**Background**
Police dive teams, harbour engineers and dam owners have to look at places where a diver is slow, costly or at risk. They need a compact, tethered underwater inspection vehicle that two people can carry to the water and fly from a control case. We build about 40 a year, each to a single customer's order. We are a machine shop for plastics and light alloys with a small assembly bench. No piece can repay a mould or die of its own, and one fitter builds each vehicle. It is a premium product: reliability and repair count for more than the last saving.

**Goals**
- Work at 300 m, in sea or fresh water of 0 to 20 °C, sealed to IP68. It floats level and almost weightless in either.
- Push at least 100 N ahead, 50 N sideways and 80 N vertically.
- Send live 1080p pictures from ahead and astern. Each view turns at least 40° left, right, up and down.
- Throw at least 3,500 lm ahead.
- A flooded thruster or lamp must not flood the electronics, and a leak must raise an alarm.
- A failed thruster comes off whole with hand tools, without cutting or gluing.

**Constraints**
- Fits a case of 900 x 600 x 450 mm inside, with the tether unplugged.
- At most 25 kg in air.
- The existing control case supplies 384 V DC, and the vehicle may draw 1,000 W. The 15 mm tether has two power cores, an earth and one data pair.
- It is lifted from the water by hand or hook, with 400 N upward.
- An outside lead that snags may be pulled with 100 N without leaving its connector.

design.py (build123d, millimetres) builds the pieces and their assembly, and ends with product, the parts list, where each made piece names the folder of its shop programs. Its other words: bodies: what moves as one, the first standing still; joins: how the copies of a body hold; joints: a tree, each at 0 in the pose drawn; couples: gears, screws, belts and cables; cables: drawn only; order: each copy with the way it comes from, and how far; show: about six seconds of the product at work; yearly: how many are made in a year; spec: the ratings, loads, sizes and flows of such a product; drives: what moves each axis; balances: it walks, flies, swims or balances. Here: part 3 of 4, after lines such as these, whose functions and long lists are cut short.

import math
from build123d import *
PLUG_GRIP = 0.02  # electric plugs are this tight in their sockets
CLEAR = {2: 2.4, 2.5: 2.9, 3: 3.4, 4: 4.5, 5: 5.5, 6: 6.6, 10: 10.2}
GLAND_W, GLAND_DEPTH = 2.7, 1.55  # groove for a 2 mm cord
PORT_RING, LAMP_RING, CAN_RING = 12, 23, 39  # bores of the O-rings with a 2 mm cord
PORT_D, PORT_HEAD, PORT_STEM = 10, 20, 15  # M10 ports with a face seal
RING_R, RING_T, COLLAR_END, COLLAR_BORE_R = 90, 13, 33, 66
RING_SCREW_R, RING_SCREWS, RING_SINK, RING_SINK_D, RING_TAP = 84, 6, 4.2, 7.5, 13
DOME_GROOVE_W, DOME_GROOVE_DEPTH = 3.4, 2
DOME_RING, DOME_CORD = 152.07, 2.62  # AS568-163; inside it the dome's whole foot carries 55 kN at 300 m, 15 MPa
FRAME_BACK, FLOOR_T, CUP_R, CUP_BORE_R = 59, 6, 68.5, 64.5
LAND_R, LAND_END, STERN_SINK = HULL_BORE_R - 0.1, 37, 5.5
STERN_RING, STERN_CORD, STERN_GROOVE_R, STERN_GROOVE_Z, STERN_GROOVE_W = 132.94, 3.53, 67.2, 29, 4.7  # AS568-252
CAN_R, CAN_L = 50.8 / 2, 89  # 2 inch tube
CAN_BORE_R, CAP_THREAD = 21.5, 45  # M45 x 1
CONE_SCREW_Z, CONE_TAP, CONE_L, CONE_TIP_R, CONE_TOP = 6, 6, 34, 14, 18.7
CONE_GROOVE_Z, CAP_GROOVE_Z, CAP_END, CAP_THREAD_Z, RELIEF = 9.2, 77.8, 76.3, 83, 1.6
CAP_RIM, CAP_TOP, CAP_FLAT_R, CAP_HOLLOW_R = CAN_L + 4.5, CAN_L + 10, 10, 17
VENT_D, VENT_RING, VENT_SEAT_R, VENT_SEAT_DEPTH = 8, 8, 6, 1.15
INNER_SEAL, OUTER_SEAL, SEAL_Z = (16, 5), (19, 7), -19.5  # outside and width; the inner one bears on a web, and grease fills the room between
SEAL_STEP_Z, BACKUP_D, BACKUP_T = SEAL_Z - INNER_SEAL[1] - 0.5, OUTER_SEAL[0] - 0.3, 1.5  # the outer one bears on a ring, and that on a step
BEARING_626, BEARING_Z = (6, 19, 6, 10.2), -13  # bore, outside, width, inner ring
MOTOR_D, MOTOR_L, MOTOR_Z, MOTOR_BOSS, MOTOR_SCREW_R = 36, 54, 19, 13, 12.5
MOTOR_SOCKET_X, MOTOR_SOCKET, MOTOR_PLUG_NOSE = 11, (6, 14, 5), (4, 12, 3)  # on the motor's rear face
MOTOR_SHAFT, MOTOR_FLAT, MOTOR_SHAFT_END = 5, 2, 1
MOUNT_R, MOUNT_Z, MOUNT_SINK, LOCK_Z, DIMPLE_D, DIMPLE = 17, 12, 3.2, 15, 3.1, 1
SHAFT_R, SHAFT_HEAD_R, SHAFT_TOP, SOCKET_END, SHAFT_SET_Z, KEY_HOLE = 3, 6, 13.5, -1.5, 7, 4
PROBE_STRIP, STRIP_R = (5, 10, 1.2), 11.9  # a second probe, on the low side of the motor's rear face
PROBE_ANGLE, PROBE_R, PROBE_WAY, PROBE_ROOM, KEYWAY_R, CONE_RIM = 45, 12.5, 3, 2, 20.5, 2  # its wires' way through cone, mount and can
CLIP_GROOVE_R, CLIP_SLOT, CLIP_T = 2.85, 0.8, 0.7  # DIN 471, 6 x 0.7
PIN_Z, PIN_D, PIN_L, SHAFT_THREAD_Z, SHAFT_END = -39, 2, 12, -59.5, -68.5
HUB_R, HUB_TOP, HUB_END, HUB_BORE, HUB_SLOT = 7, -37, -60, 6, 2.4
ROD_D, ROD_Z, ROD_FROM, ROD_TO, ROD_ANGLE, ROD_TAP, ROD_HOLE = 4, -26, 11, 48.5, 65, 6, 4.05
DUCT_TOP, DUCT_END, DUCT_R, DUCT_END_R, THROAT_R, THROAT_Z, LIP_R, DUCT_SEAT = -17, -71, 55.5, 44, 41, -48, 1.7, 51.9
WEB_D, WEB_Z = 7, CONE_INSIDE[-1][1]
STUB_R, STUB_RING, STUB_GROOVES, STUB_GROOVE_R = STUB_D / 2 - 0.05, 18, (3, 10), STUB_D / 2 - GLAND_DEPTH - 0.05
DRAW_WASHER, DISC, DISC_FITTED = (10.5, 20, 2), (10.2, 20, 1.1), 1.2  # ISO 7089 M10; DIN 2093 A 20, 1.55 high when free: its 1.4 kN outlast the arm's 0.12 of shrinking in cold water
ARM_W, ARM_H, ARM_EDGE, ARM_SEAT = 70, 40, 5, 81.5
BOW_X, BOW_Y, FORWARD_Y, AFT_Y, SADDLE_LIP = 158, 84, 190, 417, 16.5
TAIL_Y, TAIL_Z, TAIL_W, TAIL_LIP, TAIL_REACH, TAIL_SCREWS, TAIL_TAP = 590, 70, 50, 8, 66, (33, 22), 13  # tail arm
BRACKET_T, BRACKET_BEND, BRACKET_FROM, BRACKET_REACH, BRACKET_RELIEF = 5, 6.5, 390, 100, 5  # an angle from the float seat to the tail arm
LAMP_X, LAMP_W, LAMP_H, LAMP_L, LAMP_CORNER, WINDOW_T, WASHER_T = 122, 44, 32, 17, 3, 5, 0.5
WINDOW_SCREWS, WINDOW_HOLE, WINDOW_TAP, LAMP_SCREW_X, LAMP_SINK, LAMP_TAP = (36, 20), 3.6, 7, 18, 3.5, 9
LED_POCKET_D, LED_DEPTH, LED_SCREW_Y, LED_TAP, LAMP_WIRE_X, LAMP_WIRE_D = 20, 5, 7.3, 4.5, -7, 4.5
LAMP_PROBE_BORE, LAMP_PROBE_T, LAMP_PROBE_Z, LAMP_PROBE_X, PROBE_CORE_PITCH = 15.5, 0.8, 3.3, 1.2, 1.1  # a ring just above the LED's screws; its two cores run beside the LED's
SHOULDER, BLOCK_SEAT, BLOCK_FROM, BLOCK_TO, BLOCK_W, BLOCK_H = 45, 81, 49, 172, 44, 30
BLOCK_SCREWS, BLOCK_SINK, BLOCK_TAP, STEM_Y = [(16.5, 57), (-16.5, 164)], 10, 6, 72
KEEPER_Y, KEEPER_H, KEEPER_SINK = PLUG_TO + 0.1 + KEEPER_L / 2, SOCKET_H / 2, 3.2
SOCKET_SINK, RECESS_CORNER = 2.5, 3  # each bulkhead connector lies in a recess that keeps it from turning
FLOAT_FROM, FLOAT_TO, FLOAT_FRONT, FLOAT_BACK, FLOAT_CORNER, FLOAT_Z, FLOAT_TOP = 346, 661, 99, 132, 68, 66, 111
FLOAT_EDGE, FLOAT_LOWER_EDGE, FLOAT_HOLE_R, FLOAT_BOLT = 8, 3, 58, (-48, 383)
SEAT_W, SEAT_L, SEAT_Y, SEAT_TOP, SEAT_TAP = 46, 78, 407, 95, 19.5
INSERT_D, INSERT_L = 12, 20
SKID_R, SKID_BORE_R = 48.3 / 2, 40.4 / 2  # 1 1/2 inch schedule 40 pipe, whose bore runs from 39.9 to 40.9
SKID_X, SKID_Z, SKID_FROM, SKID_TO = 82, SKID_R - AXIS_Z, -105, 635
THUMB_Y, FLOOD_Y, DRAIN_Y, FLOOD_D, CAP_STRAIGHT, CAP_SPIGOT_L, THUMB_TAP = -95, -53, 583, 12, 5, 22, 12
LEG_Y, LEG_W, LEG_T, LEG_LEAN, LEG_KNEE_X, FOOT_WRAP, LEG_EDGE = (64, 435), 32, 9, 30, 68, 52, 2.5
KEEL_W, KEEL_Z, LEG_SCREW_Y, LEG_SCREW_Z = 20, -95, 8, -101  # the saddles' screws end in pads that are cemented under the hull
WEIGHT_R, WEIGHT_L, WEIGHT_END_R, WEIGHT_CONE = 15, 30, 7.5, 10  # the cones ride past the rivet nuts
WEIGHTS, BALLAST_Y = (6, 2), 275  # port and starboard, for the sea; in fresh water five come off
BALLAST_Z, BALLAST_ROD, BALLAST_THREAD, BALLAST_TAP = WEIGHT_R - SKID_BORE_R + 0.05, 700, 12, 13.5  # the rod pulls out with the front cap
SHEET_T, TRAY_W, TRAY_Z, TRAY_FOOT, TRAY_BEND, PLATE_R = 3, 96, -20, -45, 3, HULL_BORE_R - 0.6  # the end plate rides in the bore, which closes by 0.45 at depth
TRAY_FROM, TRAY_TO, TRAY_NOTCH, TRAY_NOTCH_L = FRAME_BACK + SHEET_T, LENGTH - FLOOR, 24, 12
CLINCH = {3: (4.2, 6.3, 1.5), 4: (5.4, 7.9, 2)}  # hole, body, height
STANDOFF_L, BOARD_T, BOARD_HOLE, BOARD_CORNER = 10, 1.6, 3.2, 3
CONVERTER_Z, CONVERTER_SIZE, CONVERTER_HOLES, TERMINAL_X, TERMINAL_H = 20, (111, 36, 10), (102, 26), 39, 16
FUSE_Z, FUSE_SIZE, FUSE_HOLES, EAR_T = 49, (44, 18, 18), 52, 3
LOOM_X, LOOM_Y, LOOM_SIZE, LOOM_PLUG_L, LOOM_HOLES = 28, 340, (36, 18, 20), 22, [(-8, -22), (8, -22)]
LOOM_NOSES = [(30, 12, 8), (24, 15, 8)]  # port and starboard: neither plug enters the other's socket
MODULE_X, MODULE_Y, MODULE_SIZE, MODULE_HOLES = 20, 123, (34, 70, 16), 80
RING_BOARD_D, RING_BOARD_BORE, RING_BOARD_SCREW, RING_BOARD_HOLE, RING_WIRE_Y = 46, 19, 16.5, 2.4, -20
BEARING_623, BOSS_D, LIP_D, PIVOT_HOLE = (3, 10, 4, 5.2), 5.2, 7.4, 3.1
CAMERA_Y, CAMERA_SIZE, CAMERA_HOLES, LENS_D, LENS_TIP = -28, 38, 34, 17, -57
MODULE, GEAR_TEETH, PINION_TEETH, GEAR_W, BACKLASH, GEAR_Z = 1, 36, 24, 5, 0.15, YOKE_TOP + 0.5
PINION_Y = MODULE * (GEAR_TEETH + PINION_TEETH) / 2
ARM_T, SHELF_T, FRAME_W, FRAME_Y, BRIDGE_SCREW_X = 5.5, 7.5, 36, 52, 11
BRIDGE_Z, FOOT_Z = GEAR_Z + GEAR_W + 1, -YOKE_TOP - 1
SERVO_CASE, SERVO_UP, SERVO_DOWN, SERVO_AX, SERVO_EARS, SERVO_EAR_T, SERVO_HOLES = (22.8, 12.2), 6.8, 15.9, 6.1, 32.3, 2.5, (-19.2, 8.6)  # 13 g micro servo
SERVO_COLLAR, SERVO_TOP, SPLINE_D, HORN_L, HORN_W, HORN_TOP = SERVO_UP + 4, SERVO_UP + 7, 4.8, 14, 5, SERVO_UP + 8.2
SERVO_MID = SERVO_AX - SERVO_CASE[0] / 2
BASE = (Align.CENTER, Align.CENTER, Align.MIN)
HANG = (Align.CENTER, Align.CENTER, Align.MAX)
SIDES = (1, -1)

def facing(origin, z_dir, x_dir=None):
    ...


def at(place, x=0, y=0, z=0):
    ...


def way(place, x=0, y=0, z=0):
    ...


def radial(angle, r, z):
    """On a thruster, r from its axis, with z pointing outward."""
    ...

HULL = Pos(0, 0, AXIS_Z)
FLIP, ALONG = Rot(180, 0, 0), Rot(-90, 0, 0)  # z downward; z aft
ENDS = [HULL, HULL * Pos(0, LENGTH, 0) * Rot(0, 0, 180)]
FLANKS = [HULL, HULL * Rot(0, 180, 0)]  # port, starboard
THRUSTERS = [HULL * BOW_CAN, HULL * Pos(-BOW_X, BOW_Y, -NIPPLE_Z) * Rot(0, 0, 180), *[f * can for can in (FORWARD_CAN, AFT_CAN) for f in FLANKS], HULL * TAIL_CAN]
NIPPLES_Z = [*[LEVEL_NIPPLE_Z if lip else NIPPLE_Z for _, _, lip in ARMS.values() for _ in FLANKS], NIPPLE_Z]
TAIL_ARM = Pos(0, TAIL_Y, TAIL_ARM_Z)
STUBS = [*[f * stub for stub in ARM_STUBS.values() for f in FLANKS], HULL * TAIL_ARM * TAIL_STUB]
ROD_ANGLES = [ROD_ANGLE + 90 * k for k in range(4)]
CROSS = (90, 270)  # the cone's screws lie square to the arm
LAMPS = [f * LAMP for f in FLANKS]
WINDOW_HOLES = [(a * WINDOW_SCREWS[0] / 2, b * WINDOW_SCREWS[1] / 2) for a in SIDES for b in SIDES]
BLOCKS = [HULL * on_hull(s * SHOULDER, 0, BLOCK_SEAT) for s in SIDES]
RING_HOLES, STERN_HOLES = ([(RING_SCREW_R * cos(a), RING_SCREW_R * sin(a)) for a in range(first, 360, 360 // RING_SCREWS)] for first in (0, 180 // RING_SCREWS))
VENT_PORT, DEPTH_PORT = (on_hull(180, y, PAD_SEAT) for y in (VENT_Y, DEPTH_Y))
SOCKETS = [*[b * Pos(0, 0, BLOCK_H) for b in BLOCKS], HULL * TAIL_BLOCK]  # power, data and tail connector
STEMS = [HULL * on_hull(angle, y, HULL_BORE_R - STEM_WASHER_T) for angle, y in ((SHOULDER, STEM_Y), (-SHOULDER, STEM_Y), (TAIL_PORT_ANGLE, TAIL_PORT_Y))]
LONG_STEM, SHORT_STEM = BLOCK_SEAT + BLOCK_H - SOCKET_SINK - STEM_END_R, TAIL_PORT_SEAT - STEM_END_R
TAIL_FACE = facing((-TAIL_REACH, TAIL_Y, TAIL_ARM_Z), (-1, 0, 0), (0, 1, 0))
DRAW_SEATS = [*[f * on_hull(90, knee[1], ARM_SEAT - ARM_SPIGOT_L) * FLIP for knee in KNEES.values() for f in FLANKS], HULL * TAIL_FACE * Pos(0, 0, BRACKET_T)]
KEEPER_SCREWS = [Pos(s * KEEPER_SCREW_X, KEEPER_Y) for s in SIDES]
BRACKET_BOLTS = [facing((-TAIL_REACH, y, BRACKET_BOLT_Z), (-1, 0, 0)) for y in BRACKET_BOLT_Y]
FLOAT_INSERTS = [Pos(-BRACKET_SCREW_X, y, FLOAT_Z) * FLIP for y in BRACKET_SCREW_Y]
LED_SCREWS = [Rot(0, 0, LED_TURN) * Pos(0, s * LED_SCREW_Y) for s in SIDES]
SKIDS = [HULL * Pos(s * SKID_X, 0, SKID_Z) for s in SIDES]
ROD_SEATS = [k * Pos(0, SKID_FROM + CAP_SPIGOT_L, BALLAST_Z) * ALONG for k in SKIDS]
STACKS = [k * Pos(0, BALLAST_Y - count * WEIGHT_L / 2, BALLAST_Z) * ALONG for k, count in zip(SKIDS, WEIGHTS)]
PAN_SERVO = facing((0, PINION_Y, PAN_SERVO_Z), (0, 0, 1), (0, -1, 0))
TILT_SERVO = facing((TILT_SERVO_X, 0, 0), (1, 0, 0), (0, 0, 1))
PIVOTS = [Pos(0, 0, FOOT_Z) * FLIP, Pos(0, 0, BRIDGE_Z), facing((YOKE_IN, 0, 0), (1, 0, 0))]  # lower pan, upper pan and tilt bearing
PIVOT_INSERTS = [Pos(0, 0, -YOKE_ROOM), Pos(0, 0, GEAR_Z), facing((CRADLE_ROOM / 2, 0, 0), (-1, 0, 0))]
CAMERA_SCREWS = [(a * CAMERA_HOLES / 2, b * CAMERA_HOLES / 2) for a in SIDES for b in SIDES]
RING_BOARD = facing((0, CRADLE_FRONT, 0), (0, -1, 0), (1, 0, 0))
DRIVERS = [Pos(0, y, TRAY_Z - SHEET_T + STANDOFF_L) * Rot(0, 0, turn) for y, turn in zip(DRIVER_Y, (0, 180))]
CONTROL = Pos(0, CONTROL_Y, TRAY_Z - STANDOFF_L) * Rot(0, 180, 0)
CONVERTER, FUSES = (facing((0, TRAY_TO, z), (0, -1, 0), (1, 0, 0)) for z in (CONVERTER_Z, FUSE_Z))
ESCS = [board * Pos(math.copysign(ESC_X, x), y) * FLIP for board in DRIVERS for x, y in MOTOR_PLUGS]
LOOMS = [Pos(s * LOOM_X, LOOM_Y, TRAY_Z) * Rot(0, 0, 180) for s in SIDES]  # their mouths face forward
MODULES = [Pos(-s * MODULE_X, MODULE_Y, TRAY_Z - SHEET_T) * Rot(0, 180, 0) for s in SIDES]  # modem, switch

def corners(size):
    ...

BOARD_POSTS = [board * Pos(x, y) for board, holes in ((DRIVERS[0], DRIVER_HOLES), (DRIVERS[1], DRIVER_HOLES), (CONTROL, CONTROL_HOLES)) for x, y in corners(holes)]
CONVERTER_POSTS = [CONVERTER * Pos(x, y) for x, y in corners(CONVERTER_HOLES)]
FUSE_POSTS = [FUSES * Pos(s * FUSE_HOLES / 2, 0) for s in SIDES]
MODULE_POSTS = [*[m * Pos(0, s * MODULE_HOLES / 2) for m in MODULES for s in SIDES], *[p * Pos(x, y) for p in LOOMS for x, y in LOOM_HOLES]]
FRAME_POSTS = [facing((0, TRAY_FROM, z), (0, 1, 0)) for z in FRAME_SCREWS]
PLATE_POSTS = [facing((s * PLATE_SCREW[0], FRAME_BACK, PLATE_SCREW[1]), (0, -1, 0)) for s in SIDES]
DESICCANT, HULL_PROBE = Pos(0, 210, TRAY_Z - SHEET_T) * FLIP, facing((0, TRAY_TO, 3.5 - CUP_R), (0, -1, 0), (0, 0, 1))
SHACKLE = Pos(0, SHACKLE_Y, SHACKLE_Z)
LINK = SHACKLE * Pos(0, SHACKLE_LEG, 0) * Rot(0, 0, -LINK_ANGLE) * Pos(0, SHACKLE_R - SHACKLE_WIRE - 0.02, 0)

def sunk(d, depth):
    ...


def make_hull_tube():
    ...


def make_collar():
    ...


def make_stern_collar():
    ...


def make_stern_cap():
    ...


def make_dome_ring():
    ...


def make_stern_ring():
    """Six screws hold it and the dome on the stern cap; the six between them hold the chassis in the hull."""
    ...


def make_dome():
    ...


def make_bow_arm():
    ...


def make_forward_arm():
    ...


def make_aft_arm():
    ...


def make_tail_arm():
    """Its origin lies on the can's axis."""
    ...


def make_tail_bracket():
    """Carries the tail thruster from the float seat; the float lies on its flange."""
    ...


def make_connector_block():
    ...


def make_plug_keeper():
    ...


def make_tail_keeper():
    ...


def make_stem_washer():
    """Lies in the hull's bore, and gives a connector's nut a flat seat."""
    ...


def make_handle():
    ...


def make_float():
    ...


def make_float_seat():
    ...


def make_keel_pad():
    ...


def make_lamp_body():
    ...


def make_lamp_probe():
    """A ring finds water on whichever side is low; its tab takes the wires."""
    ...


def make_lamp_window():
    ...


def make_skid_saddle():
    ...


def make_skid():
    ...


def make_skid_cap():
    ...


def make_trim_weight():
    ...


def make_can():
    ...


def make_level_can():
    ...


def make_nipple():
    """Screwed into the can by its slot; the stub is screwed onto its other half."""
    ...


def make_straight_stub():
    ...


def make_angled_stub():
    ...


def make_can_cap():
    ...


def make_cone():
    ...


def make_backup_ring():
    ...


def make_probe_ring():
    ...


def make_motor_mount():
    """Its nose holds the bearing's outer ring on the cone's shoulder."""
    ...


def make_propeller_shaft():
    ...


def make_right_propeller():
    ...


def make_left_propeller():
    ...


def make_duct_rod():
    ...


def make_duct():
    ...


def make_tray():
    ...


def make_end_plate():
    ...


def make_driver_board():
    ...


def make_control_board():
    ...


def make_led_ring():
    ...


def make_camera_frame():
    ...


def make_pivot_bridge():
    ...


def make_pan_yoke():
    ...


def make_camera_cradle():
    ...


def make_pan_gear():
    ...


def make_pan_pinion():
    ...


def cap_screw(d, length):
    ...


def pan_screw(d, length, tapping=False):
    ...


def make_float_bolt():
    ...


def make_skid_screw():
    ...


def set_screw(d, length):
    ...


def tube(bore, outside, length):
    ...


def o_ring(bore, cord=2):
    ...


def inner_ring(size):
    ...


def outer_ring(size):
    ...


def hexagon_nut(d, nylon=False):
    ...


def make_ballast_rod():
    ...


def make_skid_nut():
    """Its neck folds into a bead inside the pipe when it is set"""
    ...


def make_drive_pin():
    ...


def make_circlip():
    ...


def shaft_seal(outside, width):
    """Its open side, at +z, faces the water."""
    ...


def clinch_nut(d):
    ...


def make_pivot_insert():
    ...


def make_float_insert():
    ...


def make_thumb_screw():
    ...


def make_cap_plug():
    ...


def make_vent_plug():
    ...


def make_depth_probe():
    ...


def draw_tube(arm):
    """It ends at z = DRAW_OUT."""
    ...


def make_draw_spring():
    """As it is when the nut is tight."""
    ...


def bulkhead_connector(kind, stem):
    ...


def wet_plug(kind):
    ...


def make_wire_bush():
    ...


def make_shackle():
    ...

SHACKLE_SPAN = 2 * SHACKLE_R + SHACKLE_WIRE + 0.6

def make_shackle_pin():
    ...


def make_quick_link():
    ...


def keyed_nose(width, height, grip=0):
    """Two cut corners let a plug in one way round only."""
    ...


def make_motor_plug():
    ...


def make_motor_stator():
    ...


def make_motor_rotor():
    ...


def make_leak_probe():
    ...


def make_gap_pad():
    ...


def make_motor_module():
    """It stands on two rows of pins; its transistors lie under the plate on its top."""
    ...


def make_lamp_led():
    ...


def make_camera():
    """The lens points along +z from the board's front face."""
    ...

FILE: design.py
def make_servo_case():
    with BuildPart() as case:
        with BuildSketch(Plane.XY.offset(-SERVO_DOWN)):
            with Locations((SERVO_MID, 0)):
                RectangleRounded(*SERVO_CASE, 0.6)
        extrude(amount=SERVO_UP + SERVO_DOWN)
        with BuildSketch():
            with Locations((SERVO_MID, 0)):
                RectangleRounded(SERVO_EARS, SERVO_CASE[1], 1)
            with Locations(*[(x, 0) for x in SERVO_HOLES]):
                Circle(1.15, mode=Mode.SUBTRACT)
        extrude(amount=SERVO_EAR_T)
        with BuildSketch(Plane.XY.offset(SERVO_UP)):
            Circle(5.8)
            with Locations((-6.6, 0)):
                Circle(2.8)
        extrude(amount=SERVO_COLLAR - SERVO_UP)
        with Locations((0, 0, SERVO_COLLAR)):
            sunk(SPLINE_D + 0.1, 2)
    return case.part


def make_servo_output():
    with BuildPart() as output:
        with Locations((0, 0, SERVO_TOP)):
            Cylinder(SPLINE_D / 2, SERVO_TOP - SERVO_COLLAR + 2, align=HANG)
            with PolarLocations(SPLINE_D / 2, 21):
                Box(0.48, 0.3, 2.6, align=HANG, mode=Mode.SUBTRACT)
            sunk(2, 4.2)
    return output.part


def horn_outline(play=0):
    with BuildSketch() as outline:
        Circle(3.6 + play)
        with Locations((HORN_W / 4 - HORN_L / 2, 0)):
            SlotOverall(HORN_L + HORN_W / 2 + 2 * play, HORN_W + 2 * play)
    return outline.sketch


def make_servo_horn():
    with BuildPart() as horn:
        extrude(Pos(0, 0, HORN_TOP) * horn_outline(), -1.5)
        with Locations((0, 0, HORN_TOP)):
            Cylinder(3.6, HORN_TOP - SERVO_COLLAR - 0.5, align=HANG)
            Cylinder(1.8, 1, align=BASE)  # its screw
        with Locations((0, 0, SERVO_TOP)):
            sunk(SPLINE_D + 0.06, 3)
    return horn.part


def make_converter():
    length, width, high = CONVERTER_SIZE
    with BuildPart() as converter:
        with BuildSketch():
            RectangleRounded(length, width, 3)
            with GridLocations(*CONVERTER_HOLES, 2, 2):
                Circle(CLEAR[3] / 2, mode=Mode.SUBTRACT)
        extrude(amount=EAR_T)  # base plate
        Box(length - 17, width, high, align=BASE)
        with GridLocations(2 * TERMINAL_X, 0, 2, 1):
            Box(15, width - 12, TERMINAL_H, align=BASE)  # shrouded terminals: input to port, output to starboard
    return converter.part


def make_fuse_block():
    with BuildPart() as block:
        with BuildSketch():
            RectangleRounded(FUSE_HOLES + 8, 10, 3)
            with GridLocations(FUSE_HOLES, 0, 2, 1):
                Circle(CLEAR[3] / 2, mode=Mode.SUBTRACT)
        extrude(amount=EAR_T)
        Box(*FUSE_SIZE, align=BASE)
        with Locations((0, 5, FUSE_SIZE[2])):
            with GridLocations(13, 0, 3, 1):
                Box(11, 3.8, 5, align=BASE)  # mini blade fuses
    return block.part


def loom_nose(nose, grip=0):
    return facing((0, 0, LOOM_SIZE[2] / 2), (0, -1, 0), (1, 0, 0)) * keyed_nose(*nose[:2], grip)


def loom_socket(nose):
    """Its mouth lies at y = 0, and its own leads leave at the top."""
    width, length, high = LOOM_SIZE
    with BuildPart() as socket:
        with BuildSketch():
            Rectangle(width, length + 8, align=(Align.CENTER, Align.MAX))
            with Locations(*LOOM_HOLES):
                Circle(CLEAR[3] / 2, mode=Mode.SUBTRACT)
        extrude(amount=2)
        Box(width, length, high, align=(Align.CENTER, Align.MAX, Align.MIN))
        extrude(loom_nose(nose), nose[2], mode=Mode.SUBTRACT)
    return socket.part


def loom_plug(nose):
    width, _, high = LOOM_SIZE
    with BuildPart() as plug:
        with Locations((0, LOOM_PLUG_L / 2, high / 2)):
            Box(width, LOOM_PLUG_L, high - 1)
        extrude(loom_nose(nose, PLUG_GRIP), nose[2])
    return plug.part


def network_module(sockets):
    width, length, high = MODULE_SIZE
    with BuildPart() as module:
        with BuildSketch():
            RectangleRounded(12, MODULE_HOLES + 8, 3)
            with GridLocations(0, MODULE_HOLES, 1, 2):
                Circle(CLEAR[3] / 2, mode=Mode.SUBTRACT)
        extrude(amount=2)
        Box(width, length, high, align=BASE)
        with Locations((0, 0, high)):
            with GridLocations(0, 14, 1, sockets):
                Box(12, 6, 2, align=HANG, mode=Mode.SUBTRACT)
    return module.part


def make_desiccant():
    with BuildPart() as pack:
        Box(60, 36, 10, align=BASE)
        fillet(pack.edges().group_by(Axis.Z)[-1], 4)
    return pack.part


PLATE = facing((0, TRAY_FROM, 0), (0, -1, 0), (1, 0, 0))
BOW, AFT = (e * ALONG for e in ENDS)
PORTS = [*[HULL * p for p in (VENT_PORT, DEPTH_PORT)], *[p * Pos(0, STEM_Y, -SOCKET_SINK) for p in SOCKETS]]
BEDDED = GLAND_DEPTH / 2  # the middle of a squeezed face seal
MOTOR = Pos(0, 0, MOTOR_Z) * FLIP
MOTOR_BACK = MOTOR_Z + MOTOR_L
MOTOR_PLUG = Pos(MOTOR_SOCKET_X, 0, MOTOR_BACK + MOTOR_SOCKET[2])
CAN_PROBES = [Pos(0, -SIDES[i % 2] * STRIP_R, MOTOR_BACK) for i in range(len(THRUSTERS))]
UPRIGHT, LEVEL = (0, 1, 6), (2, 3, 4, 5)
LOCK_TOP = MOUNT_R - DIMPLE - 0.3 * DIMPLE_D + 0.69 + 5  # the set screw's point bears in the dimple

if __name__ == "__main__":
    hull_tube, dome, keel_pad, stem_washer = make_hull_tube(), make_dome(), make_keel_pad(), make_stem_washer()
    bow_arm, forward_arm, aft_arm, tail_arm, tail_bracket = make_bow_arm(), make_forward_arm(), make_aft_arm(), make_tail_arm(), make_tail_bracket()
    can, nipple, can_cap, cone, motor_mount, shaft = make_can(), make_nipple(), make_can_cap(), make_cone(), make_motor_mount(), make_propeller_shaft()
    right_propeller, left_propeller, duct_rod, duct = make_right_propeller(), make_left_propeller(), make_duct_rod(), make_duct()
    stator, rotor, motor_plug, leak_probe, cap_plug = make_motor_stator(), make_motor_rotor(), make_motor_plug(), make_leak_probe(), make_cap_plug()
    inner_seal, outer_seal, backup_ring = shaft_seal(*INNER_SEAL), shaft_seal(*OUTER_SEAL), make_backup_ring()
    circlip, drive_pin, nut = make_circlip(), make_drive_pin(), hexagon_nut(5, nylon=True)
    lamp_body, lamp_window, lamp_led, lamp_probe, block = make_lamp_body(), make_lamp_window(), make_lamp_led(), make_lamp_probe(), make_connector_block()
    saddle, skid, skid_cap, weight, thumb_screw, skid_screw = make_skid_saddle(), make_skid(), make_skid_cap(), make_trim_weight(), make_thumb_screw(), make_skid_screw()
    driver_board, float_insert, stem_nut, window_washer = make_driver_board(), make_float_insert(), hexagon_nut(PORT_D), tube(3.2, 7, WASHER_T)
    camera_frame, bridge, yoke, cradle, gear, pinion = make_camera_frame(), make_pivot_bridge(), make_pan_yoke(), make_camera_cradle(), make_pan_gear(), make_pan_pinion()
    camera, servo_case, servo_output, servo_horn = make_camera(), make_servo_case(), make_servo_output(), make_servo_horn()
    inner_626, outer_626, inner_623, outer_623 = inner_ring(BEARING_626), outer_ring(BEARING_626), inner_ring(BEARING_623), outer_ring(BEARING_623)
    dome_seal, can_seal, lamp_seal, port_seal, plug_seal = o_ring(DOME_RING, DOME_CORD), o_ring(CAN_RING), o_ring(LAMP_RING), o_ring(PORT_RING), o_ring(VENT_RING, 1.5)
    cap = {size: cap_screw(*size) for size in ((3, 8), (3, 10), (3, 12), (3, 14), (3, 20), (3, 25), (4, 12), (4, 16), (4, 20), (4, 25), (5, 16), (5, 20))}
    pan = {size: pan_screw(*size) for size in ((2, 5), (2, 6), (2.5, 8), (3, 8), (3, 10))}
    tapping = {size: pan_screw(*size, tapping=True) for size in ((2.2, 6.5), (2.2, 9.5), (2.9, 9.5), (2.9, 13))}
    shaft_set, mount_set, washer, standoff, clinch_3, clinch_4 = set_screw(3, 4), set_screw(3, 5), tube(5.3, 10, 1), tube(3, CLINCH[3][0], STANDOFF_L), clinch_nut(3), clinch_nut(4)
    skid_nut, ballast_rod, plain_nut, lock_nut = make_skid_nut(), make_ballast_rod(), hexagon_nut(6), hexagon_nut(6, nylon=True)
    pivot_insert, wire_bush, plug_keeper, motor_module, gap_pad = make_pivot_insert(), make_wire_bush(), make_plug_keeper(), make_motor_module(), make_gap_pad()
    level_can, straight_stub, angled_stub, stub_seal, probe_ring = make_level_can(), make_straight_stub(), make_angled_stub(), o_ring(STUB_RING), make_probe_ring()
    short_tube, long_tube, draw_washer, draw_spring = draw_tube("bow"), draw_tube("aft"), tube(*DRAW_WASHER), make_draw_spring()

    assembly = Compound(children=[
        HULL * hull_tube,  # Hull tube-1
        BOW * make_collar(),  # Collar-1
        BOW * make_dome_ring(),  # Dome ring-1
        *[BOW * Pos(x, y, RING_SINK) * FLIP * cap[4, 20] for x, y in RING_HOLES],  # Ring screw
        *[end * dome for end in (BOW, AFT)],  # Dome
        *[end * Pos(0, 0, RING_T + DOME_GROOVE_DEPTH / 2) * dome_seal for end in (BOW, AFT)],  # Dome seal
        AFT * make_stern_collar(),  # Stern collar-1
        AFT * make_stern_cap(),  # Stern cap-1
        AFT * Pos(0, 0, STERN_GROOVE_Z + STERN_GROOVE_W / 2) * o_ring(STERN_RING, STERN_CORD),  # Stern seal-1
        AFT * make_stern_ring(),  # Stern ring-1
        *[AFT * Pos(x, y, STERN_SINK) * FLIP * cap[4, 16] for x, y in RING_HOLES],  # Stern ring screw
        *[AFT * Pos(x, y, STERN_SINK) * FLIP * cap[4, 25] for x, y in STERN_HOLES],  # Stern cap screw
        *[f * Pos(ARM_SEAT, BOW_Y, 0) * bow_arm for f in FLANKS],  # Bow arm
        *[f * Pos(ARM_SEAT, FORWARD_Y, 0) * forward_arm for f in FLANKS],  # Forward arm
        *[f * Pos(ARM_SEAT, AFT_Y, 0) * aft_arm for f in FLANKS],  # Aft arm
        HULL * TAIL_ARM * tail_arm,  # Tail arm-1
        HULL * tail_bracket,  # Tail bracket-1
        *[HULL * TAIL_FACE * Pos(x, y, BRACKET_T) * cap[5, 16] for x, y in corners(TAIL_SCREWS)],  # Tail arm screw
        *[HULL * p * Pos(0, 0, BRACKET_T) * cap[5, 20] for p in BRACKET_BOLTS],  # Bracket bolt
        *[HULL * p * Pos(0, 0, BRACKET_T) * cap[5, 16] for p in FLOAT_INSERTS],  # Bracket screw
        *[HULL * p * float_insert for p in FLOAT_INSERTS],  # Float insert
        *[THRUSTERS[i] * can for i in UPRIGHT],  # Can
        *[THRUSTERS[i] * level_can for i in LEVEL],  # Level can
        *[t * radial(180, CAN_BORE_R, z) * nipple for t, z in zip(THRUSTERS, NIPPLES_Z)],  # Nipple
        *[STUBS[i] * straight_stub for i in UPRIGHT],  # Straight stub
        *[STUBS[i] * angled_stub for i in LEVEL],  # Angled stub
        *[p * Pos(0, 0, z + GLAND_W / 2) * stub_seal for p in STUBS[:6] for z in STUB_GROOVES],  # Stub seal
        *[p * short_tube for p in DRAW_SEATS[:4]],  # Draw tube
        *[p * long_tube for p in DRAW_SEATS[4:6]],  # Aft draw tube
        DRAW_SEATS[6] * draw_tube("tail"),  # Tail draw tube-1
        *[p * draw_washer for p in DRAW_SEATS],  # Draw washer
        *[p * Pos(0, 0, DRAW_WASHER[2]) * draw_spring for p in DRAW_SEATS],  # Draw spring
        *[p * Pos(0, 0, DRAW_WASHER[2] + DISC_FITTED) * stem_nut for p in DRAW_SEATS],  # Draw nut
        *[t * can_cap for t in THRUSTERS],  # Can cap
        *[t * Pos(0, 0, CAP_GROOVE_Z + GLAND_W / 2) * can_seal for t in THRUSTERS],  # Cap seal
        *[t * Pos(0, 0, CAP_TOP) * cap_plug for t in THRUSTERS],  # Cap plug
        *[t * Pos(0, 0, CAP_TOP - VENT_SEAT_DEPTH / 2) * plug_seal for t in THRUSTERS],  # Plug seal
        *[t * cone for t in THRUSTERS],  # Cone
        *[t * Pos(0, 0, CONE_GROOVE_Z + GLAND_W / 2) * can_seal for t in THRUSTERS],  # Cone seal
        *[t * radial(a, CAN_R, CONE_SCREW_Z) * pan[3, 8] for t in THRUSTERS for a in CROSS],  # Cone screw
        *[t * Pos(0, 0, SEAL_Z) * FLIP * inner_seal for t in THRUSTERS],  # Shaft seal
        *[t * Pos(0, 0, SEAL_STEP_Z) * FLIP * backup_ring for t in THRUSTERS],  # Backup ring
        *[t * Pos(0, 0, SEAL_STEP_Z - BACKUP_T) * FLIP * outer_seal for t in THRUSTERS],  # Outer shaft seal
        *[t * motor_mount for t in THRUSTERS],  # Motor mount
        *[t * radial(a, LOCK_TOP, LOCK_Z) * mount_set for t in THRUSTERS for a in CROSS],  # Mount set screw
        *[t * MOTOR * stator for t in THRUSTERS],  # Motor stator
        *[t * MOTOR * rotor for t in THRUSTERS],  # Motor rotor
        *[t * MOTOR_PLUG * motor_plug for t in THRUSTERS],  # Motor plug
        *[t * Pos(s * MOTOR_SCREW_R, 0, MOUNT_Z + MOUNT_SINK) * FLIP * cap[3, 8] for t in THRUSTERS for s in SIDES],  # Motor screw
        *[t * Pos(0, 0, WEB_Z) * Rot(0, 0, PROBE_ANGLE) * probe_ring for t in THRUSTERS],  # Probe ring
        *[t * p * leak_probe for t, p in zip(THRUSTERS, CAN_PROBES)],  # Leak probe
        HULL * HULL_PROBE * leak_probe,  # Leak probe-8
        *[t * shaft for t in THRUSTERS],  # Propeller shaft
        *[t * radial(90, MOTOR_FLAT + 4, SHAFT_SET_Z) * shaft_set for t in THRUSTERS],  # Shaft set screw
        *[t * Pos(0, 0, BEARING_Z) * inner_626 for t in THRUSTERS],  # Shaft bearing inner
        *[t * Pos(0, 0, BEARING_Z) * outer_626 for t in THRUSTERS],  # Shaft bearing outer
        *[t * Pos(0, 0, BEARING_Z - CLIP_T - 0.05) * circlip for t in THRUSTERS],  # Circlip
        *[t * radial(0, -PIN_L / 2, PIN_Z) * drive_pin for t in THRUSTERS],  # Drive pin
        *[t * right_propeller for t in THRUSTERS[0::2]],  # Right propeller
        *[t * left_propeller for t in THRUSTERS[1::2]],  # Left propeller
        *[t * Pos(0, 0, HUB_END) * FLIP * washer for t in THRUSTERS],  # Propeller washer
        *[t * Pos(0, 0, HUB_END - 1) * FLIP * nut for t in THRUSTERS],  # Propeller nut
        *[t * radial(a, 0, ROD_Z) * duct_rod for t in THRUSTERS for a in ROD_ANGLES],  # Duct rod
        *[t * duct for t in THRUSTERS],  # Duct
        *[t * radial(a, DUCT_SEAT, ROD_Z) * pan[2.5, 8] for t in THRUSTERS for a in ROD_ANGLES],  # Duct screw
        *[p * lamp_body for p in LAMPS],  # Lamp body
        *[p * Pos(LAMP_WIRE_X, 0, 0) * wire_bush for p in LAMPS],  # Wire bush
        *[p * Pos(0, 0, LAMP_L) * lamp_window for p in LAMPS],  # Lamp window
        *[p * Pos(0, 0, LAMP_L - LED_DEPTH) * lamp_led for p in LAMPS],  # Lamp LED
        *[p * Pos(0, 0, LAMP_L - LED_DEPTH + 1.5) * s * pan[2, 5] for p in LAMPS for s in LED_SCREWS],  # LED screw
        *[p * Pos(0, 0, LAMP_L - LED_DEPTH + LAMP_PROBE_Z) * lamp_probe for p in LAMPS],  # Lamp probe
        *[p * Pos(0, 0, z) * lamp_seal for p in LAMPS for z in (BEDDED, LAMP_L - BEDDED)],  # Lamp seal
        *[p * Pos(s * LAMP_SCREW_X, 0, LAMP_L - LAMP_SINK) * cap[3, 20] for p in LAMPS for s in SIDES],  # Lamp screw
        *[p * Pos(x, y, LAMP_L + WINDOW_T) * window_washer for p in LAMPS for x, y in WINDOW_HOLES],  # Window washer
        *[p * Pos(x, y, LAMP_L + WINDOW_T + WASHER_T) * pan[3, 10] for p in LAMPS for x, y in WINDOW_HOLES],  # Window screw
        *[b * block for b in BLOCKS],  # Connector block
        *[b * Pos(x, y, BLOCK_H - BLOCK_SINK) * cap[3, 25] for b in BLOCKS for x, y in BLOCK_SCREWS],  # Block screw
        SOCKETS[0] * bulkhead_connector("power", LONG_STEM),  # Bulkhead connector-1
        SOCKETS[0] * wet_plug("power"),  # Tether plug-1
        SOCKETS[1] * bulkhead_connector("data", LONG_STEM),  # Data connector-1
        SOCKETS[1] * wet_plug("data"),  # Data plug-1
        SOCKETS[2] * bulkhead_connector("tail", SHORT_STEM),  # Tail connector-1
        SOCKETS[2] * wet_plug("tail"),  # Tail plug-1
        *[p * plug_keeper for p in SOCKETS[:2]],  # Plug keeper
        SOCKETS[2] * make_tail_keeper(),  # Tail keeper-1
        *[p * s * Pos(0, 0, KEEPER_H - KEEPER_SINK) * cap[3, 12] for p in SOCKETS for s in KEEPER_SCREWS],  # Keeper screw
        *[p * stem_washer for p in STEMS],  # Stem washer
        *[p * FLIP * stem_nut for p in STEMS],  # Stem nut
        *[p * Pos(0, 0, BEDDED) * port_seal for p in PORTS],  # Port seal
        HULL * VENT_PORT * make_vent_plug(),  # Vent plug-1
        HULL * DEPTH_PORT * make_depth_probe(),  # Depth probe-1
        HULL * make_handle(),  # Handle-1
        HULL * SHACKLE * make_shackle(),  # Shackle-1
        HULL * SHACKLE * radial(0, SHACKLE_SPAN / 2, 0) * make_shackle_pin(),  # Shackle pin-1
        HULL * LINK * make_quick_link(),  # Quick link-1
        HULL * make_float_seat(),  # Float seat-1
        HULL * make_float(),  # Float-1
        HULL * Pos(*FLOAT_BOLT, SEAT_TOP) * tube(CLEAR[6], INSERT_D, FLOAT_TOP - SEAT_TOP),  # Float sleeve-1
        HULL * Pos(*FLOAT_BOLT, FLOAT_TOP) * tube(6.4, 18, 1.6),  # Float washer-1
        HULL * Pos(*FLOAT_BOLT, FLOAT_TOP + 1.6) * make_float_bolt(),  # Float bolt-1
        *[HULL * Pos(0, y, 0) * keel_pad for y in LEG_Y],  # Keel pad
        *[HULL * Pos(0, y, 0) * saddle for y in LEG_Y],  # Skid saddle
        *[HULL * Pos(0, y + s * LEG_SCREW_Y, LEG_SCREW_Z) * FLIP * cap[5, 16] for y in LEG_Y for s in SIDES],  # Saddle screw
        *[k * skid for k in SKIDS],  # Skid
        *[k * p * ALONG * skid_cap for k in SKIDS for p in (Pos(0, SKID_FROM, 0), Pos(0, SKID_TO, 0) * Rot(0, 0, 180))],  # Skid cap
        *[k * Pos(0, THUMB_Y, SKID_R) * thumb_screw for k in SKIDS],  # Thumb screw
        *[p * Pos(0, 0, BALLAST_ROD - BALLAST_THREAD) * ballast_rod for p in ROD_SEATS],  # Ballast rod
        *[p * plain_nut for seat, stack in zip(ROD_SEATS, STACKS) for p in (seat, stack * FLIP)],  # Ballast nut

        *[p * Pos(0, 0, n * WEIGHT_L) * weight for p, count in zip(STACKS, WEIGHTS) for n in range(count)],  # Trim weight
        *[p * Pos(0, 0, count * WEIGHT_L) * lock_nut for p, count in zip(STACKS, WEIGHTS)],  # Ballast lock nut
        *[k * Pos(0, y, SKID_R) * skid_nut for k in SKIDS for y in LEG_Y],  # Skid nut
        *[k * Pos(0, y, SKID_R + LEG_T - 0.02) * skid_screw for k in SKIDS for y in LEG_Y],  # Skid screw
        HULL * make_tray(),  # Tray-1
        HULL * PLATE * make_end_plate(),  # End plate-1
        *[e * p * cap[4, 12] for e in ENDS for p in PLATE_POSTS],  # Plate screw
        *[e * p * Pos(0, 0, -wall - SHEET_T) * FLIP * clinch_4 for e, wall in zip(ENDS, (SHEET_T, FLOOR_T)) for p in PLATE_POSTS],  # Plate nut
        HULL * CONVERTER * make_converter(),  # Converter-1
        HULL * FUSES * make_fuse_block(),  # Fuse block-1
        *[HULL * p * Pos(0, 0, EAR_T) * cap[3, 8] for p in (*CONVERTER_POSTS, *FUSE_POSTS)],  # Converter screw
        HULL * LOOMS[0] * loom_socket(LOOM_NOSES[0]),  # Port loom socket-1
        HULL * LOOMS[0] * loom_plug(LOOM_NOSES[0]),  # Port loom plug-1
        HULL * LOOMS[1] * loom_socket(LOOM_NOSES[1]),  # Starboard loom socket-1
        HULL * LOOMS[1] * loom_plug(LOOM_NOSES[1]),  # Starboard loom plug-1
        *[HULL * p * driver_board for p in DRIVERS],  # Driver board
        *[HULL * p * motor_module for p in ESCS],  # Motor module
        *[HULL * Pos(*at(p)[:2], TRAY_Z) * gap_pad for p in ESCS],  # Gap pad
        HULL * CONTROL * make_control_board(),  # Control board-1
        *[HULL * p * Pos(0, 0, -STANDOFF_L) * standoff for p in BOARD_POSTS],  # Standoff
        *[HULL * p * Pos(0, 0, BOARD_T) * pan[3, 8] for p in BOARD_POSTS],  # Board screw
        HULL * MODULES[0] * network_module(3),  # Tether modem-1
        HULL * MODULES[1] * network_module(4),  # Network switch-1
        *[HULL * p * Pos(0, 0, 2) * pan[3, 8] for p in MODULE_POSTS],  # Module screw
        *[HULL * p * Pos(0, 0, -SHEET_T) * FLIP * clinch_3 for p in MODULE_POSTS],  # Module nut
        HULL * DESICCANT * make_desiccant(),  # Desiccant-1
        *[e * camera_frame for e in ENDS],  # Camera frame
        *[e * p * tapping[2.9, 9.5] for e in ENDS for p in FRAME_POSTS],  # Frame screw
        *[e * bridge for e in ENDS],  # Pivot bridge
        *[e * Pos(s * BRIDGE_SCREW_X, (FRAME_Y + FRAME_BACK) / 2, BRIDGE_Z + ARM_T) * tapping[2.9, 13] for e in ENDS for s in SIDES],  # Bridge screw
        *[e * yoke for e in ENDS],  # Pan yoke
        *[e * Pos(0, 0, GEAR_Z) * gear for e in ENDS],  # Pan gear
        *[e * Pos(0, PINION_Y, GEAR_Z) * Rot(0, 0, 180 / PINION_TEETH) * pinion for e in ENDS],  # Pan pinion
        *[e * Pos(0, PINION_Y, GEAR_Z + GEAR_W) * pan[2, 6] for e in ENDS],  # Pinion screw
        *[e * p * inner_623 for e in ENDS for p in PIVOTS],  # Pivot bearing inner
        *[e * p * outer_623 for e in ENDS for p in PIVOTS],  # Pivot bearing outer
        *[e * p * pivot_insert for e in ENDS for p in PIVOT_INSERTS],  # Pivot insert
        *[e * PIVOTS[0] * Pos(0, 0, BEARING_623[2]) * cap[3, 8] for e in ENDS],  # Lower pivot screw
        *[e * PIVOTS[1] * Pos(0, 0, BEARING_623[2]) * cap[3, 14] for e in ENDS],  # Upper pivot screw
        *[e * PIVOTS[2] * Pos(0, 0, BEARING_623[2]) * cap[3, 10] for e in ENDS],  # Tilt pivot screw
        *[e * p * servo_case for e in ENDS for p in (PAN_SERVO, TILT_SERVO)],  # Servo case
        *[e * p * servo_output for e in ENDS for p in (PAN_SERVO, TILT_SERVO)],  # Servo output
        *[e * TILT_SERVO * servo_horn for e in ENDS],  # Servo horn
        *[e * p * Pos(x, 0, z) * tapping[2.2, 9.5] for e in ENDS for p, z in ((PAN_SERVO, SERVO_EAR_T), (TILT_SERVO * FLIP, 0)) for x in SERVO_HOLES],  # Servo screw
        *[e * cradle for e in ENDS],  # Camera cradle
        *[e * facing((0, CAMERA_Y, 0), (0, -1, 0), (1, 0, 0)) * camera for e in ENDS],  # Camera
        *[e * facing((x, CAMERA_Y + BOARD_T, z), (0, 1, 0)) * tapping[2.2, 6.5] for e in ENDS for x, z in CAMERA_SCREWS],  # Camera screw
        ENDS[1] * RING_BOARD * make_led_ring(),  # LED ring-1
        *[ENDS[1] * RING_BOARD * Pos(s * RING_BOARD_SCREW, 0, BOARD_T) * tapping[2.2, 6.5] for s in SIDES],  # LED ring screw
    ])


# ================================================================ product
def copies(name, first, count=1):
    return [f"{name}-{first + k}" for k in range(count)]


def nth(name, i, each=1):
    """The copies that belong to unit i (from 0), where every unit has so many."""
    return copies(name, i * each + 1, each)


def put(names, place=None, direction=(0, 0, 1), travel=30):
    return {"put": names, **({"from": way(place, *direction), "travel": travel} if place else {})}


def group(name, *steps):
    return {"group": name, "steps": list(steps)}


def thread(male, d, pitch, start, end):
    return {"male": male, "d": d, "pitch": pitch, "from": list(start), "to": list(end)}


def made(folder, material, finish, **more):
    return {"folder": folder, "material": material, "finish": finish, **more}


def bought(name, **more):
    return {"bought": name, **more}


def stainless(name):
    return bought(name, material="stainless steel 316", finish="stainless steel")


def nitrile(name):
    return bought(name, material="rubber NBR", finish="black rubber")


DOWN, AHEAD, ASTERN, PORT, STARBOARD = (0, 0, -1), (0, -1, 0), (0, 1, 0), (1, 0, 0), (-1, 0, 0)
THRUSTER_NAMES = ["port bow", "starboard bow", "port forward", "starboard forward", "port aft", "starboard aft", "tail"]
HEAD_NAMES = ["front", "rear"]
ARM_COPIES = [*copies("Bow arm", 1, 2), *copies("Forward arm", 1, 2), *copies("Aft arm", 1, 2), "Tail arm-1"]
CONNECTORS, WET_PLUGS = ["Bulkhead connector-1", "Data connector-1", "Tail connector-1"], ["Tether plug-1", "Data plug-1", "Tail plug-1"]
LOOM_SOCKETS, LOOM_PLUGS = ([f"{side} loom {half}-1" for side in ("Port", "Starboard")] for half in ("socket", "plug"))
CANS = [*copies("Can", 1, 2), *copies("Level can", 1, 4), "Can-3"]
STUB_COPIES = [*copies("Straight stub", 1, 2), *copies("Angled stub", 1, 4), "Straight stub-3"]
DRAW_TUBES = [*copies("Draw tube", 1, 4), *copies("Aft draw tube", 1, 2), "Tail draw tube-1"]
KEEPERS = [*copies("Plug keeper", 1, 2), "Tail keeper-1"]
PROPELLERS = [f"{('Right', 'Left')[i % 2]} propeller-{i // 2 + 1}" for i in range(len(THRUSTERS))]


def pod_steps(i):
    """A can with its cap, its stub and its potted lead."""
    t, stub = THRUSTERS[i], STUBS[i]
    seals = [put([c], stub, travel=25) for c in nth("Stub seal", i, 2) if i < 6]
    return [group(f"cap {i + 1}", put(nth("Can cap", i)), put(nth("Cap seal", i), t, DOWN, 8), put(nth("Plug seal", i), t), put(nth("Cap plug", i), t)),
            group(f"stub {i + 1}", put([STUB_COPIES[i]]), *seals, put([DRAW_TUBES[i]], stub, travel=15)),
            group(f"pod {i + 1}", put([CANS[i]]), put(nth("Nipple", i), t, STARBOARD), put([f"@stub {i + 1}"], t, STARBOARD, 15), put([f"@cap {i + 1}"], t))]


def motor_unit_steps(i):
    """The spare motor unit: motor, shaft, cone, propeller and duct. The can's lead reaches out of its mouth, and is plugged on there.
    The bearing is pressed onto the bare shaft, which stands on its head, so the motor's bearings never take that force."""
    t = THRUSTERS[i]
    return [group(f"shaft {i + 1}", put(nth("Propeller shaft", i)), put(nth("Shaft bearing inner", i) + nth("Shaft bearing outer", i), t, DOWN, 70), put(nth("Circlip", i), t, DOWN, 70)),
            group(f"drive {i + 1}", put(nth("Motor stator", i) + nth("Motor rotor", i)), put(nth("Leak probe", i), t), put(nth("Motor mount", i), t, DOWN), put(nth("Motor screw", i, 2), t, DOWN),
                  put([f"@shaft {i + 1}"], t, DOWN), put(nth("Shaft set screw", i), t, ASTERN)),
            group(f"motor unit {i + 1}", put(nth("Cone", i)), put(nth("Cone seal", i), t, travel=15), *[put(nth(name, i), t, DOWN) for name in ("Shaft seal", "Backup ring", "Outer shaft seal")],
                  put(nth("Probe ring", i), t, travel=40), put([f"@drive {i + 1}"], t, travel=95),
                  *[put([c], t * radial(a, 0, 0)) for c, a in zip(nth("Mount set screw", i, 2), CROSS)], *[put([c], t * radial(a, 0, 0)) for c, a in zip(nth("Duct rod", i, 4), ROD_ANGLES)],
                  put(nth("Drive pin", i), t, PORT), put([PROPELLERS[i]], t, DOWN, 40), put(nth("Propeller washer", i), t, DOWN), put(nth("Propeller nut", i), t, DOWN),
                  put(nth("Duct", i), t, DOWN, 60), *[put([c], t * radial(a, 0, 0)) for c, a in zip(nth("Duct screw", i, 4), ROD_ANGLES)], put(nth("Motor plug", i), t))]


def thruster_steps(i):
    """The whole thruster is built on the bench and leak-tested through its cap's plug; then it is pushed into its arm. Washer, spring and nut come in through the nearer end of the hull."""
    t, seat = THRUSTERS[i], DRAW_SEATS[i]
    way_in = {"path": [way(seat, z=14), *([[0, (-110, -215, 110)[i // 2], 0]] if i < 6 else [])]}
    return [*pod_steps(i), *motor_unit_steps(i),
            group(f"thruster {i + 1}", put([f"@pod {i + 1}"]), put([f"@motor unit {i + 1}"], t, DOWN, 86), *[put([c], t * radial(a, 0, 0), travel=12) for c, a in zip(nth("Cone screw", i, 2), CROSS)]),
            put([f"@thruster {i + 1}"], seat, DOWN, (100, 100, 155, 80)[i // 2]), *[{"put": nth(name, i), **way_in} for name in ("Draw washer", "Draw spring", "Draw nut")]]


def lamp_steps(i):
    p = LAMPS[i]
    back, front = nth("Lamp seal", i, 2)
    return [group(f"lamp {i + 1}", put(nth("Lamp body", i)), put(nth("Wire bush", i), p), put([back], p, DOWN), put([front], p), put(nth("Lamp LED", i), p), put(nth("LED screw", i, 2), p), put(nth("Lamp probe", i), p)),
            put([f"@lamp {i + 1}"], p), put(nth("Lamp screw", i, 2), p), put(nth("Lamp window", i), p), put(nth("Window washer", i, 4), p), put(nth("Window screw", i, 4), p)]


def sealed(name, seal, place, travel=30):
    """A fitting that goes in with its O-ring."""
    return [group(name.lower(), put([name]), put([f"Port seal-{seal}"], place, DOWN)), put([f"@{name.lower()}"], place, travel=travel)]


def connector_steps(i):
    """Washer and nut come in through the nearer end of the empty hull."""
    inside = {"path": [way(STEMS[i], z=-12), [0, 190 if i == 2 else -90, 0]]}
    return [*sealed(CONNECTORS[i], 3 + i, SOCKETS[i], 55), {"put": nth("Stem washer", i), **inside}, {"put": nth("Stem nut", i), **inside}]


def plug_steps(i):
    """The keeper goes under the lead, and slides up behind the mated plug."""
    return [put([WET_PLUGS[i]], HULL, ASTERN, 20), {"put": [KEEPERS[i]], "path": [[0, 22, 0], way(SOCKETS[i], z=100 if i == 2 else 30)]}, put(nth("Keeper screw", i, 2), SOCKETS[i], travel=20)]


def bearing(i, k):
    return [f"Pivot bearing inner-{3 * i + k + 1}", f"Pivot bearing outer-{3 * i + k + 1}"]


def head_steps(i):
    e, n = ENDS[i], HEAD_NAMES[i]
    cases, outputs, screws, inserts = nth("Servo case", i, 2), nth("Servo output", i, 2), nth("Servo screw", i, 4), nth("Pivot insert", i, 3)
    ring = [put(["LED ring-1"], e, AHEAD), put(copies("LED ring screw", 1, 2), e, AHEAD)] if n == "rear" else []
    return [group(f"{n} cradle", put(nth("Camera cradle", i)), put(inserts[2:], e, STARBOARD, 8), put(nth("Camera", i), e, ASTERN, 70), put(nth("Camera screw", i, 4), e, ASTERN, 45), *ring),
            group(f"{n} yoke", put(nth("Pan yoke", i)), put(inserts[:2], e, travel=8), put(bearing(i, 2), e, STARBOARD, 10), put([f"@{n} cradle"], e, AHEAD), put(nth("Tilt pivot screw", i), e, PORT),
                  put([cases[1], outputs[1], *nth("Servo horn", i)], e, STARBOARD), put(screws[2:], e, STARBOARD), put(nth("Pan gear", i), e)),
            group(f"{n} bridge", put(nth("Pivot bridge", i)), put(bearing(i, 1), e, DOWN)),
            group(f"{n} head", put(nth("Camera frame", i)), put(bearing(i, 0), e), put([cases[0], outputs[0]], e),
                  put(screws[:2], e), put([f"@{n} yoke"], e, AHEAD, 40), put(nth("Lower pivot screw", i), e, DOWN), put(nth("Pan pinion", i), e), put(nth("Pinion screw", i), e),
                  put([f"@{n} bridge"], e), put(nth("Bridge screw", i, 2), e), put(nth("Upper pivot screw", i), e),
                  put([("End plate-1", "@stern cap")[i]], e, ASTERN, 50), put(nth("Frame screw", i, 2), e, ASTERN))]


def skid_steps(i):
    k, front = SKIDS[i], nth("Skid cap", i, 2)[0]
    on_rod = [*nth("Ballast nut", i, 2), *copies("Trim weight", sum(WEIGHTS[:i]) + 1, WEIGHTS[i]), *nth("Ballast lock nut", i)]
    return [group(f"skid {i + 1}", put(nth("Skid", i)), put(nth("Skid nut", i, 2), k)),
            group(f"ballast {i + 1}", put([front]), put(nth("Ballast rod", i), k, ASTERN), *[put([c], k, ASTERN, BALLAST_ROD) for c in on_rod])]


def ballast_into_skid(i):
    k = SKIDS[i]
    return [put(nth("Skid cap", i, 2)[1:], k, ASTERN), put([f"@ballast {i + 1}"], k, AHEAD, BALLAST_ROD + 20), put(nth("Thumb screw", i), k)]


order = [
    put(["Hull tube-1"]), put(["Collar-1"], HULL, AHEAD), put(["Stern collar-1"], HULL, ASTERN), put(["Float seat-1", "Handle-1"], HULL), put(copies("Keel pad", 1, 2), HULL, DOWN),
    *[put([arm], FLANKS[i % 2], PORT, 14) for i, arm in enumerate(ARM_COPIES[:6])],
    *[step for i, b in enumerate(BLOCKS) for step in (put(nth("Connector block", i), b), put(nth("Block screw", i, 2), b, travel=40))],
    *connector_steps(0), *connector_steps(1), *connector_steps(2), *sealed("Vent plug-1", 1, VENT_PORT), *sealed("Depth probe-1", 2, DEPTH_PORT),
    *[step for i in (2, 3, 4, 5, 0, 1) for step in thruster_steps(i)],
    *lamp_steps(0), *lamp_steps(1),
    *[group(f"driver {i + 1}", put(nth("Driver board", i)), put(nth("Motor module", i, 4), HULL, DOWN)) for i in range(len(DRIVERS))],
    group("tray", put(["Tray-1"]), put(copies("Plate nut", 1, 2), HULL, ASTERN, 8), put(copies("Plate nut", 3, 2), HULL, AHEAD, 8), put(copies("Module nut", 1, 4), HULL), put(copies("Module nut", 5, 4), HULL, DOWN),
          put(copies("Standoff", 1, 8), HULL, DOWN), put(copies("Standoff", 9, 4), HULL), put(copies("Gap pad", 1, len(ESCS)), HULL),
          put(["@driver 1"], HULL), put(["@driver 2"], HULL), put(LOOM_SOCKETS, HULL), put(copies("Board screw", 1, 8) + copies("Module screw", 5, 4), HULL),
          put(["Control board-1"], HULL, DOWN), put(copies("Board screw", 9, 4), HULL, DOWN), put(["Tether modem-1", "Network switch-1", "Desiccant-1"], HULL, DOWN), put(copies("Module screw", 1, 4), HULL, DOWN)),
    group("stern cap", put(["Stern cap-1"]), put(["Stern seal-1"], HULL, AHEAD, 45), put(["Leak probe-8"], HULL, AHEAD)),
    *head_steps(0), *head_steps(1),
    # The chassis is wired and tried on the bench; the two loom plugs go on when it is 160 short of home, and their sockets are 37 behind the hull's end
    group("chassis", put(["@rear head"]), put(["Converter-1", "Fuse block-1"], HULL, AHEAD), put(copies("Converter screw", 1, 6), HULL, AHEAD), put(["@tray"], HULL, AHEAD), put(copies("Plate screw", 3, 2), HULL, ASTERN, 70),
          put(["@front head"], HULL, AHEAD), put(copies("Plate screw", 1, 2), HULL, AHEAD, 70), put(LOOM_PLUGS, HULL, AHEAD, 12)),
    put(["@chassis"], HULL, ASTERN, 530),
    *[step for i, e in enumerate(ENDS) for step in (put(nth("Dome seal", i), e, AHEAD, 80), put(nth("Dome", i), e, AHEAD, 80), put([("Dome ring-1", "Stern ring-1")[i]], e, AHEAD, 95))],
    put(copies("Ring screw", 1, RING_SCREWS), HULL, AHEAD), put(copies("Stern ring screw", 1, RING_SCREWS) + copies("Stern cap screw", 1, RING_SCREWS), HULL, ASTERN),
    *skid_steps(0), *skid_steps(1),
    group("runners", put(["@skid 1"]), put(["Skid saddle-1", "Skid saddle-2"], HULL), put(nth("Skid screw", 0, 2), HULL), put(["@skid 2"], HULL, DOWN), put(nth("Skid screw", 1, 2), HULL)),
    put(["@runners"], HULL, DOWN), put(copies("Saddle screw", 1, 4), HULL, DOWN), *ballast_into_skid(0), *ballast_into_skid(1),
    group("tail unit", put(["Tail arm-1"]), put(["Tail bracket-1"], TAIL_FACE), put(copies("Tail arm screw", 1, 4), TAIL_FACE), *thruster_steps(6)),
    put(["@tail unit"], HULL, travel=150), put(copies("Bracket bolt", 1, 3), HULL, STARBOARD), *plug_steps(2),
    group("float", put(["Float-1"]), put(["Float sleeve-1"], HULL), put(copies("Float insert", 1, 2), HULL, DOWN)),
    put(["@float"], HULL, travel=85), put(["Float washer-1"], HULL), put(["Float bolt-1"], HULL, travel=40), put(copies("Bracket screw", 1, 2), HULL, DOWN, 17),
    group("shackle", put(["Shackle-1"]), {"put": ["Quick link-1"], "along": "Shackle-1"}), put(["@shackle"], HULL), put(["Shackle pin-1"], HULL, PORT, 45),
    *plug_steps(0), *plug_steps(1),
]

bodies, joints, drives, couples = {"frame": []}, [], [], []
# Glue is solvent cement between PVC pieces, adhesive tape under desiccant and gap pads, and epoxy elsewhere; screws in metal go in with threadlocker, but none that touch acrylic
# Of the press joins, bearings are push fits shut in by shoulders, wet plugs grip by their rubber and have keepers, dry plugs latch, pivot inserts are melted in, and tray nuts and standoffs clinch
joins = [*[[c, "Hull tube-1", "glue"] for c in ("Collar-1", "Stern collar-1", *ARM_COPIES[:6], "Float seat-1", "Handle-1", *copies("Keel pad", 1, 2), *copies("Connector block", 1, 2))],
         *[[c, "Float-1", "glue"] for c in ("Float sleeve-1", *copies("Float insert", 1, 2))], ["Desiccant-1", "Tray-1", "glue"], ["Leak probe-8", "Stern cap-1", "glue"],
         *[[f"Skid cap-{2 * i + 2}", f"Skid-{i + 1}", "glue"] for i in range(2)], *[[c, f"Skid-{i + 1}", "crimp"] for i in range(2) for c in nth("Skid nut", i, 2)],
         *[[plug, socket, "press"] for plug, socket in zip(WET_PLUGS + LOOM_PLUGS, CONNECTORS + LOOM_SOCKETS)],
         *[[c, "Tray-1", "press"] for c in (*copies("Plate nut", 1, 4), *copies("Module nut", 1, 8), *copies("Standoff", 1, 12))],
         *[[f"{part}-{i}", f"Lamp body-{i}", "glue"] for part in ("Wire bush", "Lamp probe") for i in (1, 2)], ["Quick link-1", "Shackle-1", "linked"],
         *[[c, f"Driver board-{i + 1}", "solder"] for i in range(len(DRIVERS)) for c in nth("Motor module", i, 4)], *[[c, "Tray-1", "glue"] for c in copies("Gap pad", 1, len(ESCS))]]
for i, (t, name) in enumerate(zip(THRUSTERS, THRUSTER_NAMES)):
    k = i + 1
    bodies[f"{name} propeller"] = [PROPELLERS[i], *[f"{part}-{k}" for part in ("Motor rotor", "Propeller shaft", "Shaft set screw", "Shaft bearing inner", "Circlip", "Drive pin", "Propeller washer", "Propeller nut")]]
    joints.append({"name": f"{name} thruster", "type": "hinge", "on": "frame", "moves": f"{name} propeller", "at": at(t, z=BEARING_Z), "axis": way(t, z=1)})
    drives.append({"joint": f"{name} thruster", "by": [f"Motor stator-{k}", f"Motor rotor-{k}"], "rated": 0.23, "peak": 0.3, "speed": 24600})
    joins += [[f"Probe ring-{k}", f"Cone-{k}", "glue"], [f"Leak probe-{k}", f"Motor stator-{k}", "glue"],
              [f"Drive pin-{k}", f"Propeller shaft-{k}", "press"], [f"Shaft bearing inner-{k}", f"Propeller shaft-{k}", "press"], [f"Shaft bearing outer-{k}", f"Cone-{k}", "press"],
              [f"Motor plug-{k}", f"Motor stator-{k}", "press"], *[[f"{seal}-{k}", f"Cone-{k}", "press"] for seal in ("Shaft seal", "Outer shaft seal")], *[[c, f"Cone-{k}", "glue"] for c in nth("Duct rod", i, 4)]]
for i, (e, n) in enumerate(zip(ENDS, HEAD_NAMES)):
    k, cases, outputs, inserts = i + 1, nth("Servo case", i, 2), nth("Servo output", i, 2), nth("Pivot insert", i, 3)
    bodies[f"{n} yoke"] = [f"Pan yoke-{k}", f"Pan gear-{k}", f"Lower pivot screw-{k}", f"Upper pivot screw-{k}", *inserts[:2], bearing(i, 0)[0], bearing(i, 1)[0], bearing(i, 2)[1], cases[1], *nth("Servo screw", i, 4)[2:]]
    bodies[f"{n} camera"] = [f"Camera cradle-{k}", f"Camera-{k}", *nth("Camera screw", i, 4), f"Tilt pivot screw-{k}", inserts[2], bearing(i, 2)[0], outputs[1], f"Servo horn-{k}"]
    bodies[f"{n} pinion"] = [f"Pan pinion-{k}", f"Pinion screw-{k}", outputs[0]]
    joints += [{"name": f"{n} pan", "type": "hinge", "on": "frame", "moves": f"{n} yoke", "at": at(e), "axis": [0, 0, 1], "range": [-45, 45]},
               {"name": f"{n} tilt", "type": "hinge", "on": f"{n} yoke", "moves": f"{n} camera", "at": at(e), "axis": way(e, x=1), "range": [-45, 45]},
               {"name": f"{n} pan servo", "type": "hinge", "on": "frame", "moves": f"{n} pinion", "at": at(e * PAN_SERVO), "axis": [0, 0, 1]}]
    couples.append({"follows": f"{n} pan servo", "drive": f"{n} pan", "ratio": -GEAR_TEETH / PINION_TEETH, "between": [f"Pan pinion-{k}", f"Pan gear-{k}"]})
    drives += [{"joint": f"{n} pan", "by": [cases[0], outputs[0]], "rated": 0.08, "peak": 0.25, "speed": 300}, {"joint": f"{n} tilt", "by": [cases[1], outputs[1]], "rated": 0.06, "peak": 0.18, "speed": 450}]
    joins += [[f"Pan pinion-{k}", outputs[0], "press"], *[[bearing(i, b)[1], f"{seat}-{k}", "press"] for b, seat in enumerate(("Camera frame", "Pivot bridge", "Pan yoke"))],
              *[[c, f"{seat}-{k}", "press"] for c, seat in zip(inserts, ("Pan yoke", "Pan yoke", "Camera cradle"))]]
bodies["rear camera"] += ["LED ring-1", *copies("LED ring screw", 1, 2)]

RED, BLACK, ORANGE, BROWN, GREY, BLUE, WHITE, EARTH = (f"{colour} plastic" for colour in ("red", "black", "orange", "brown", "grey", "blue", "white", "#58a618"))
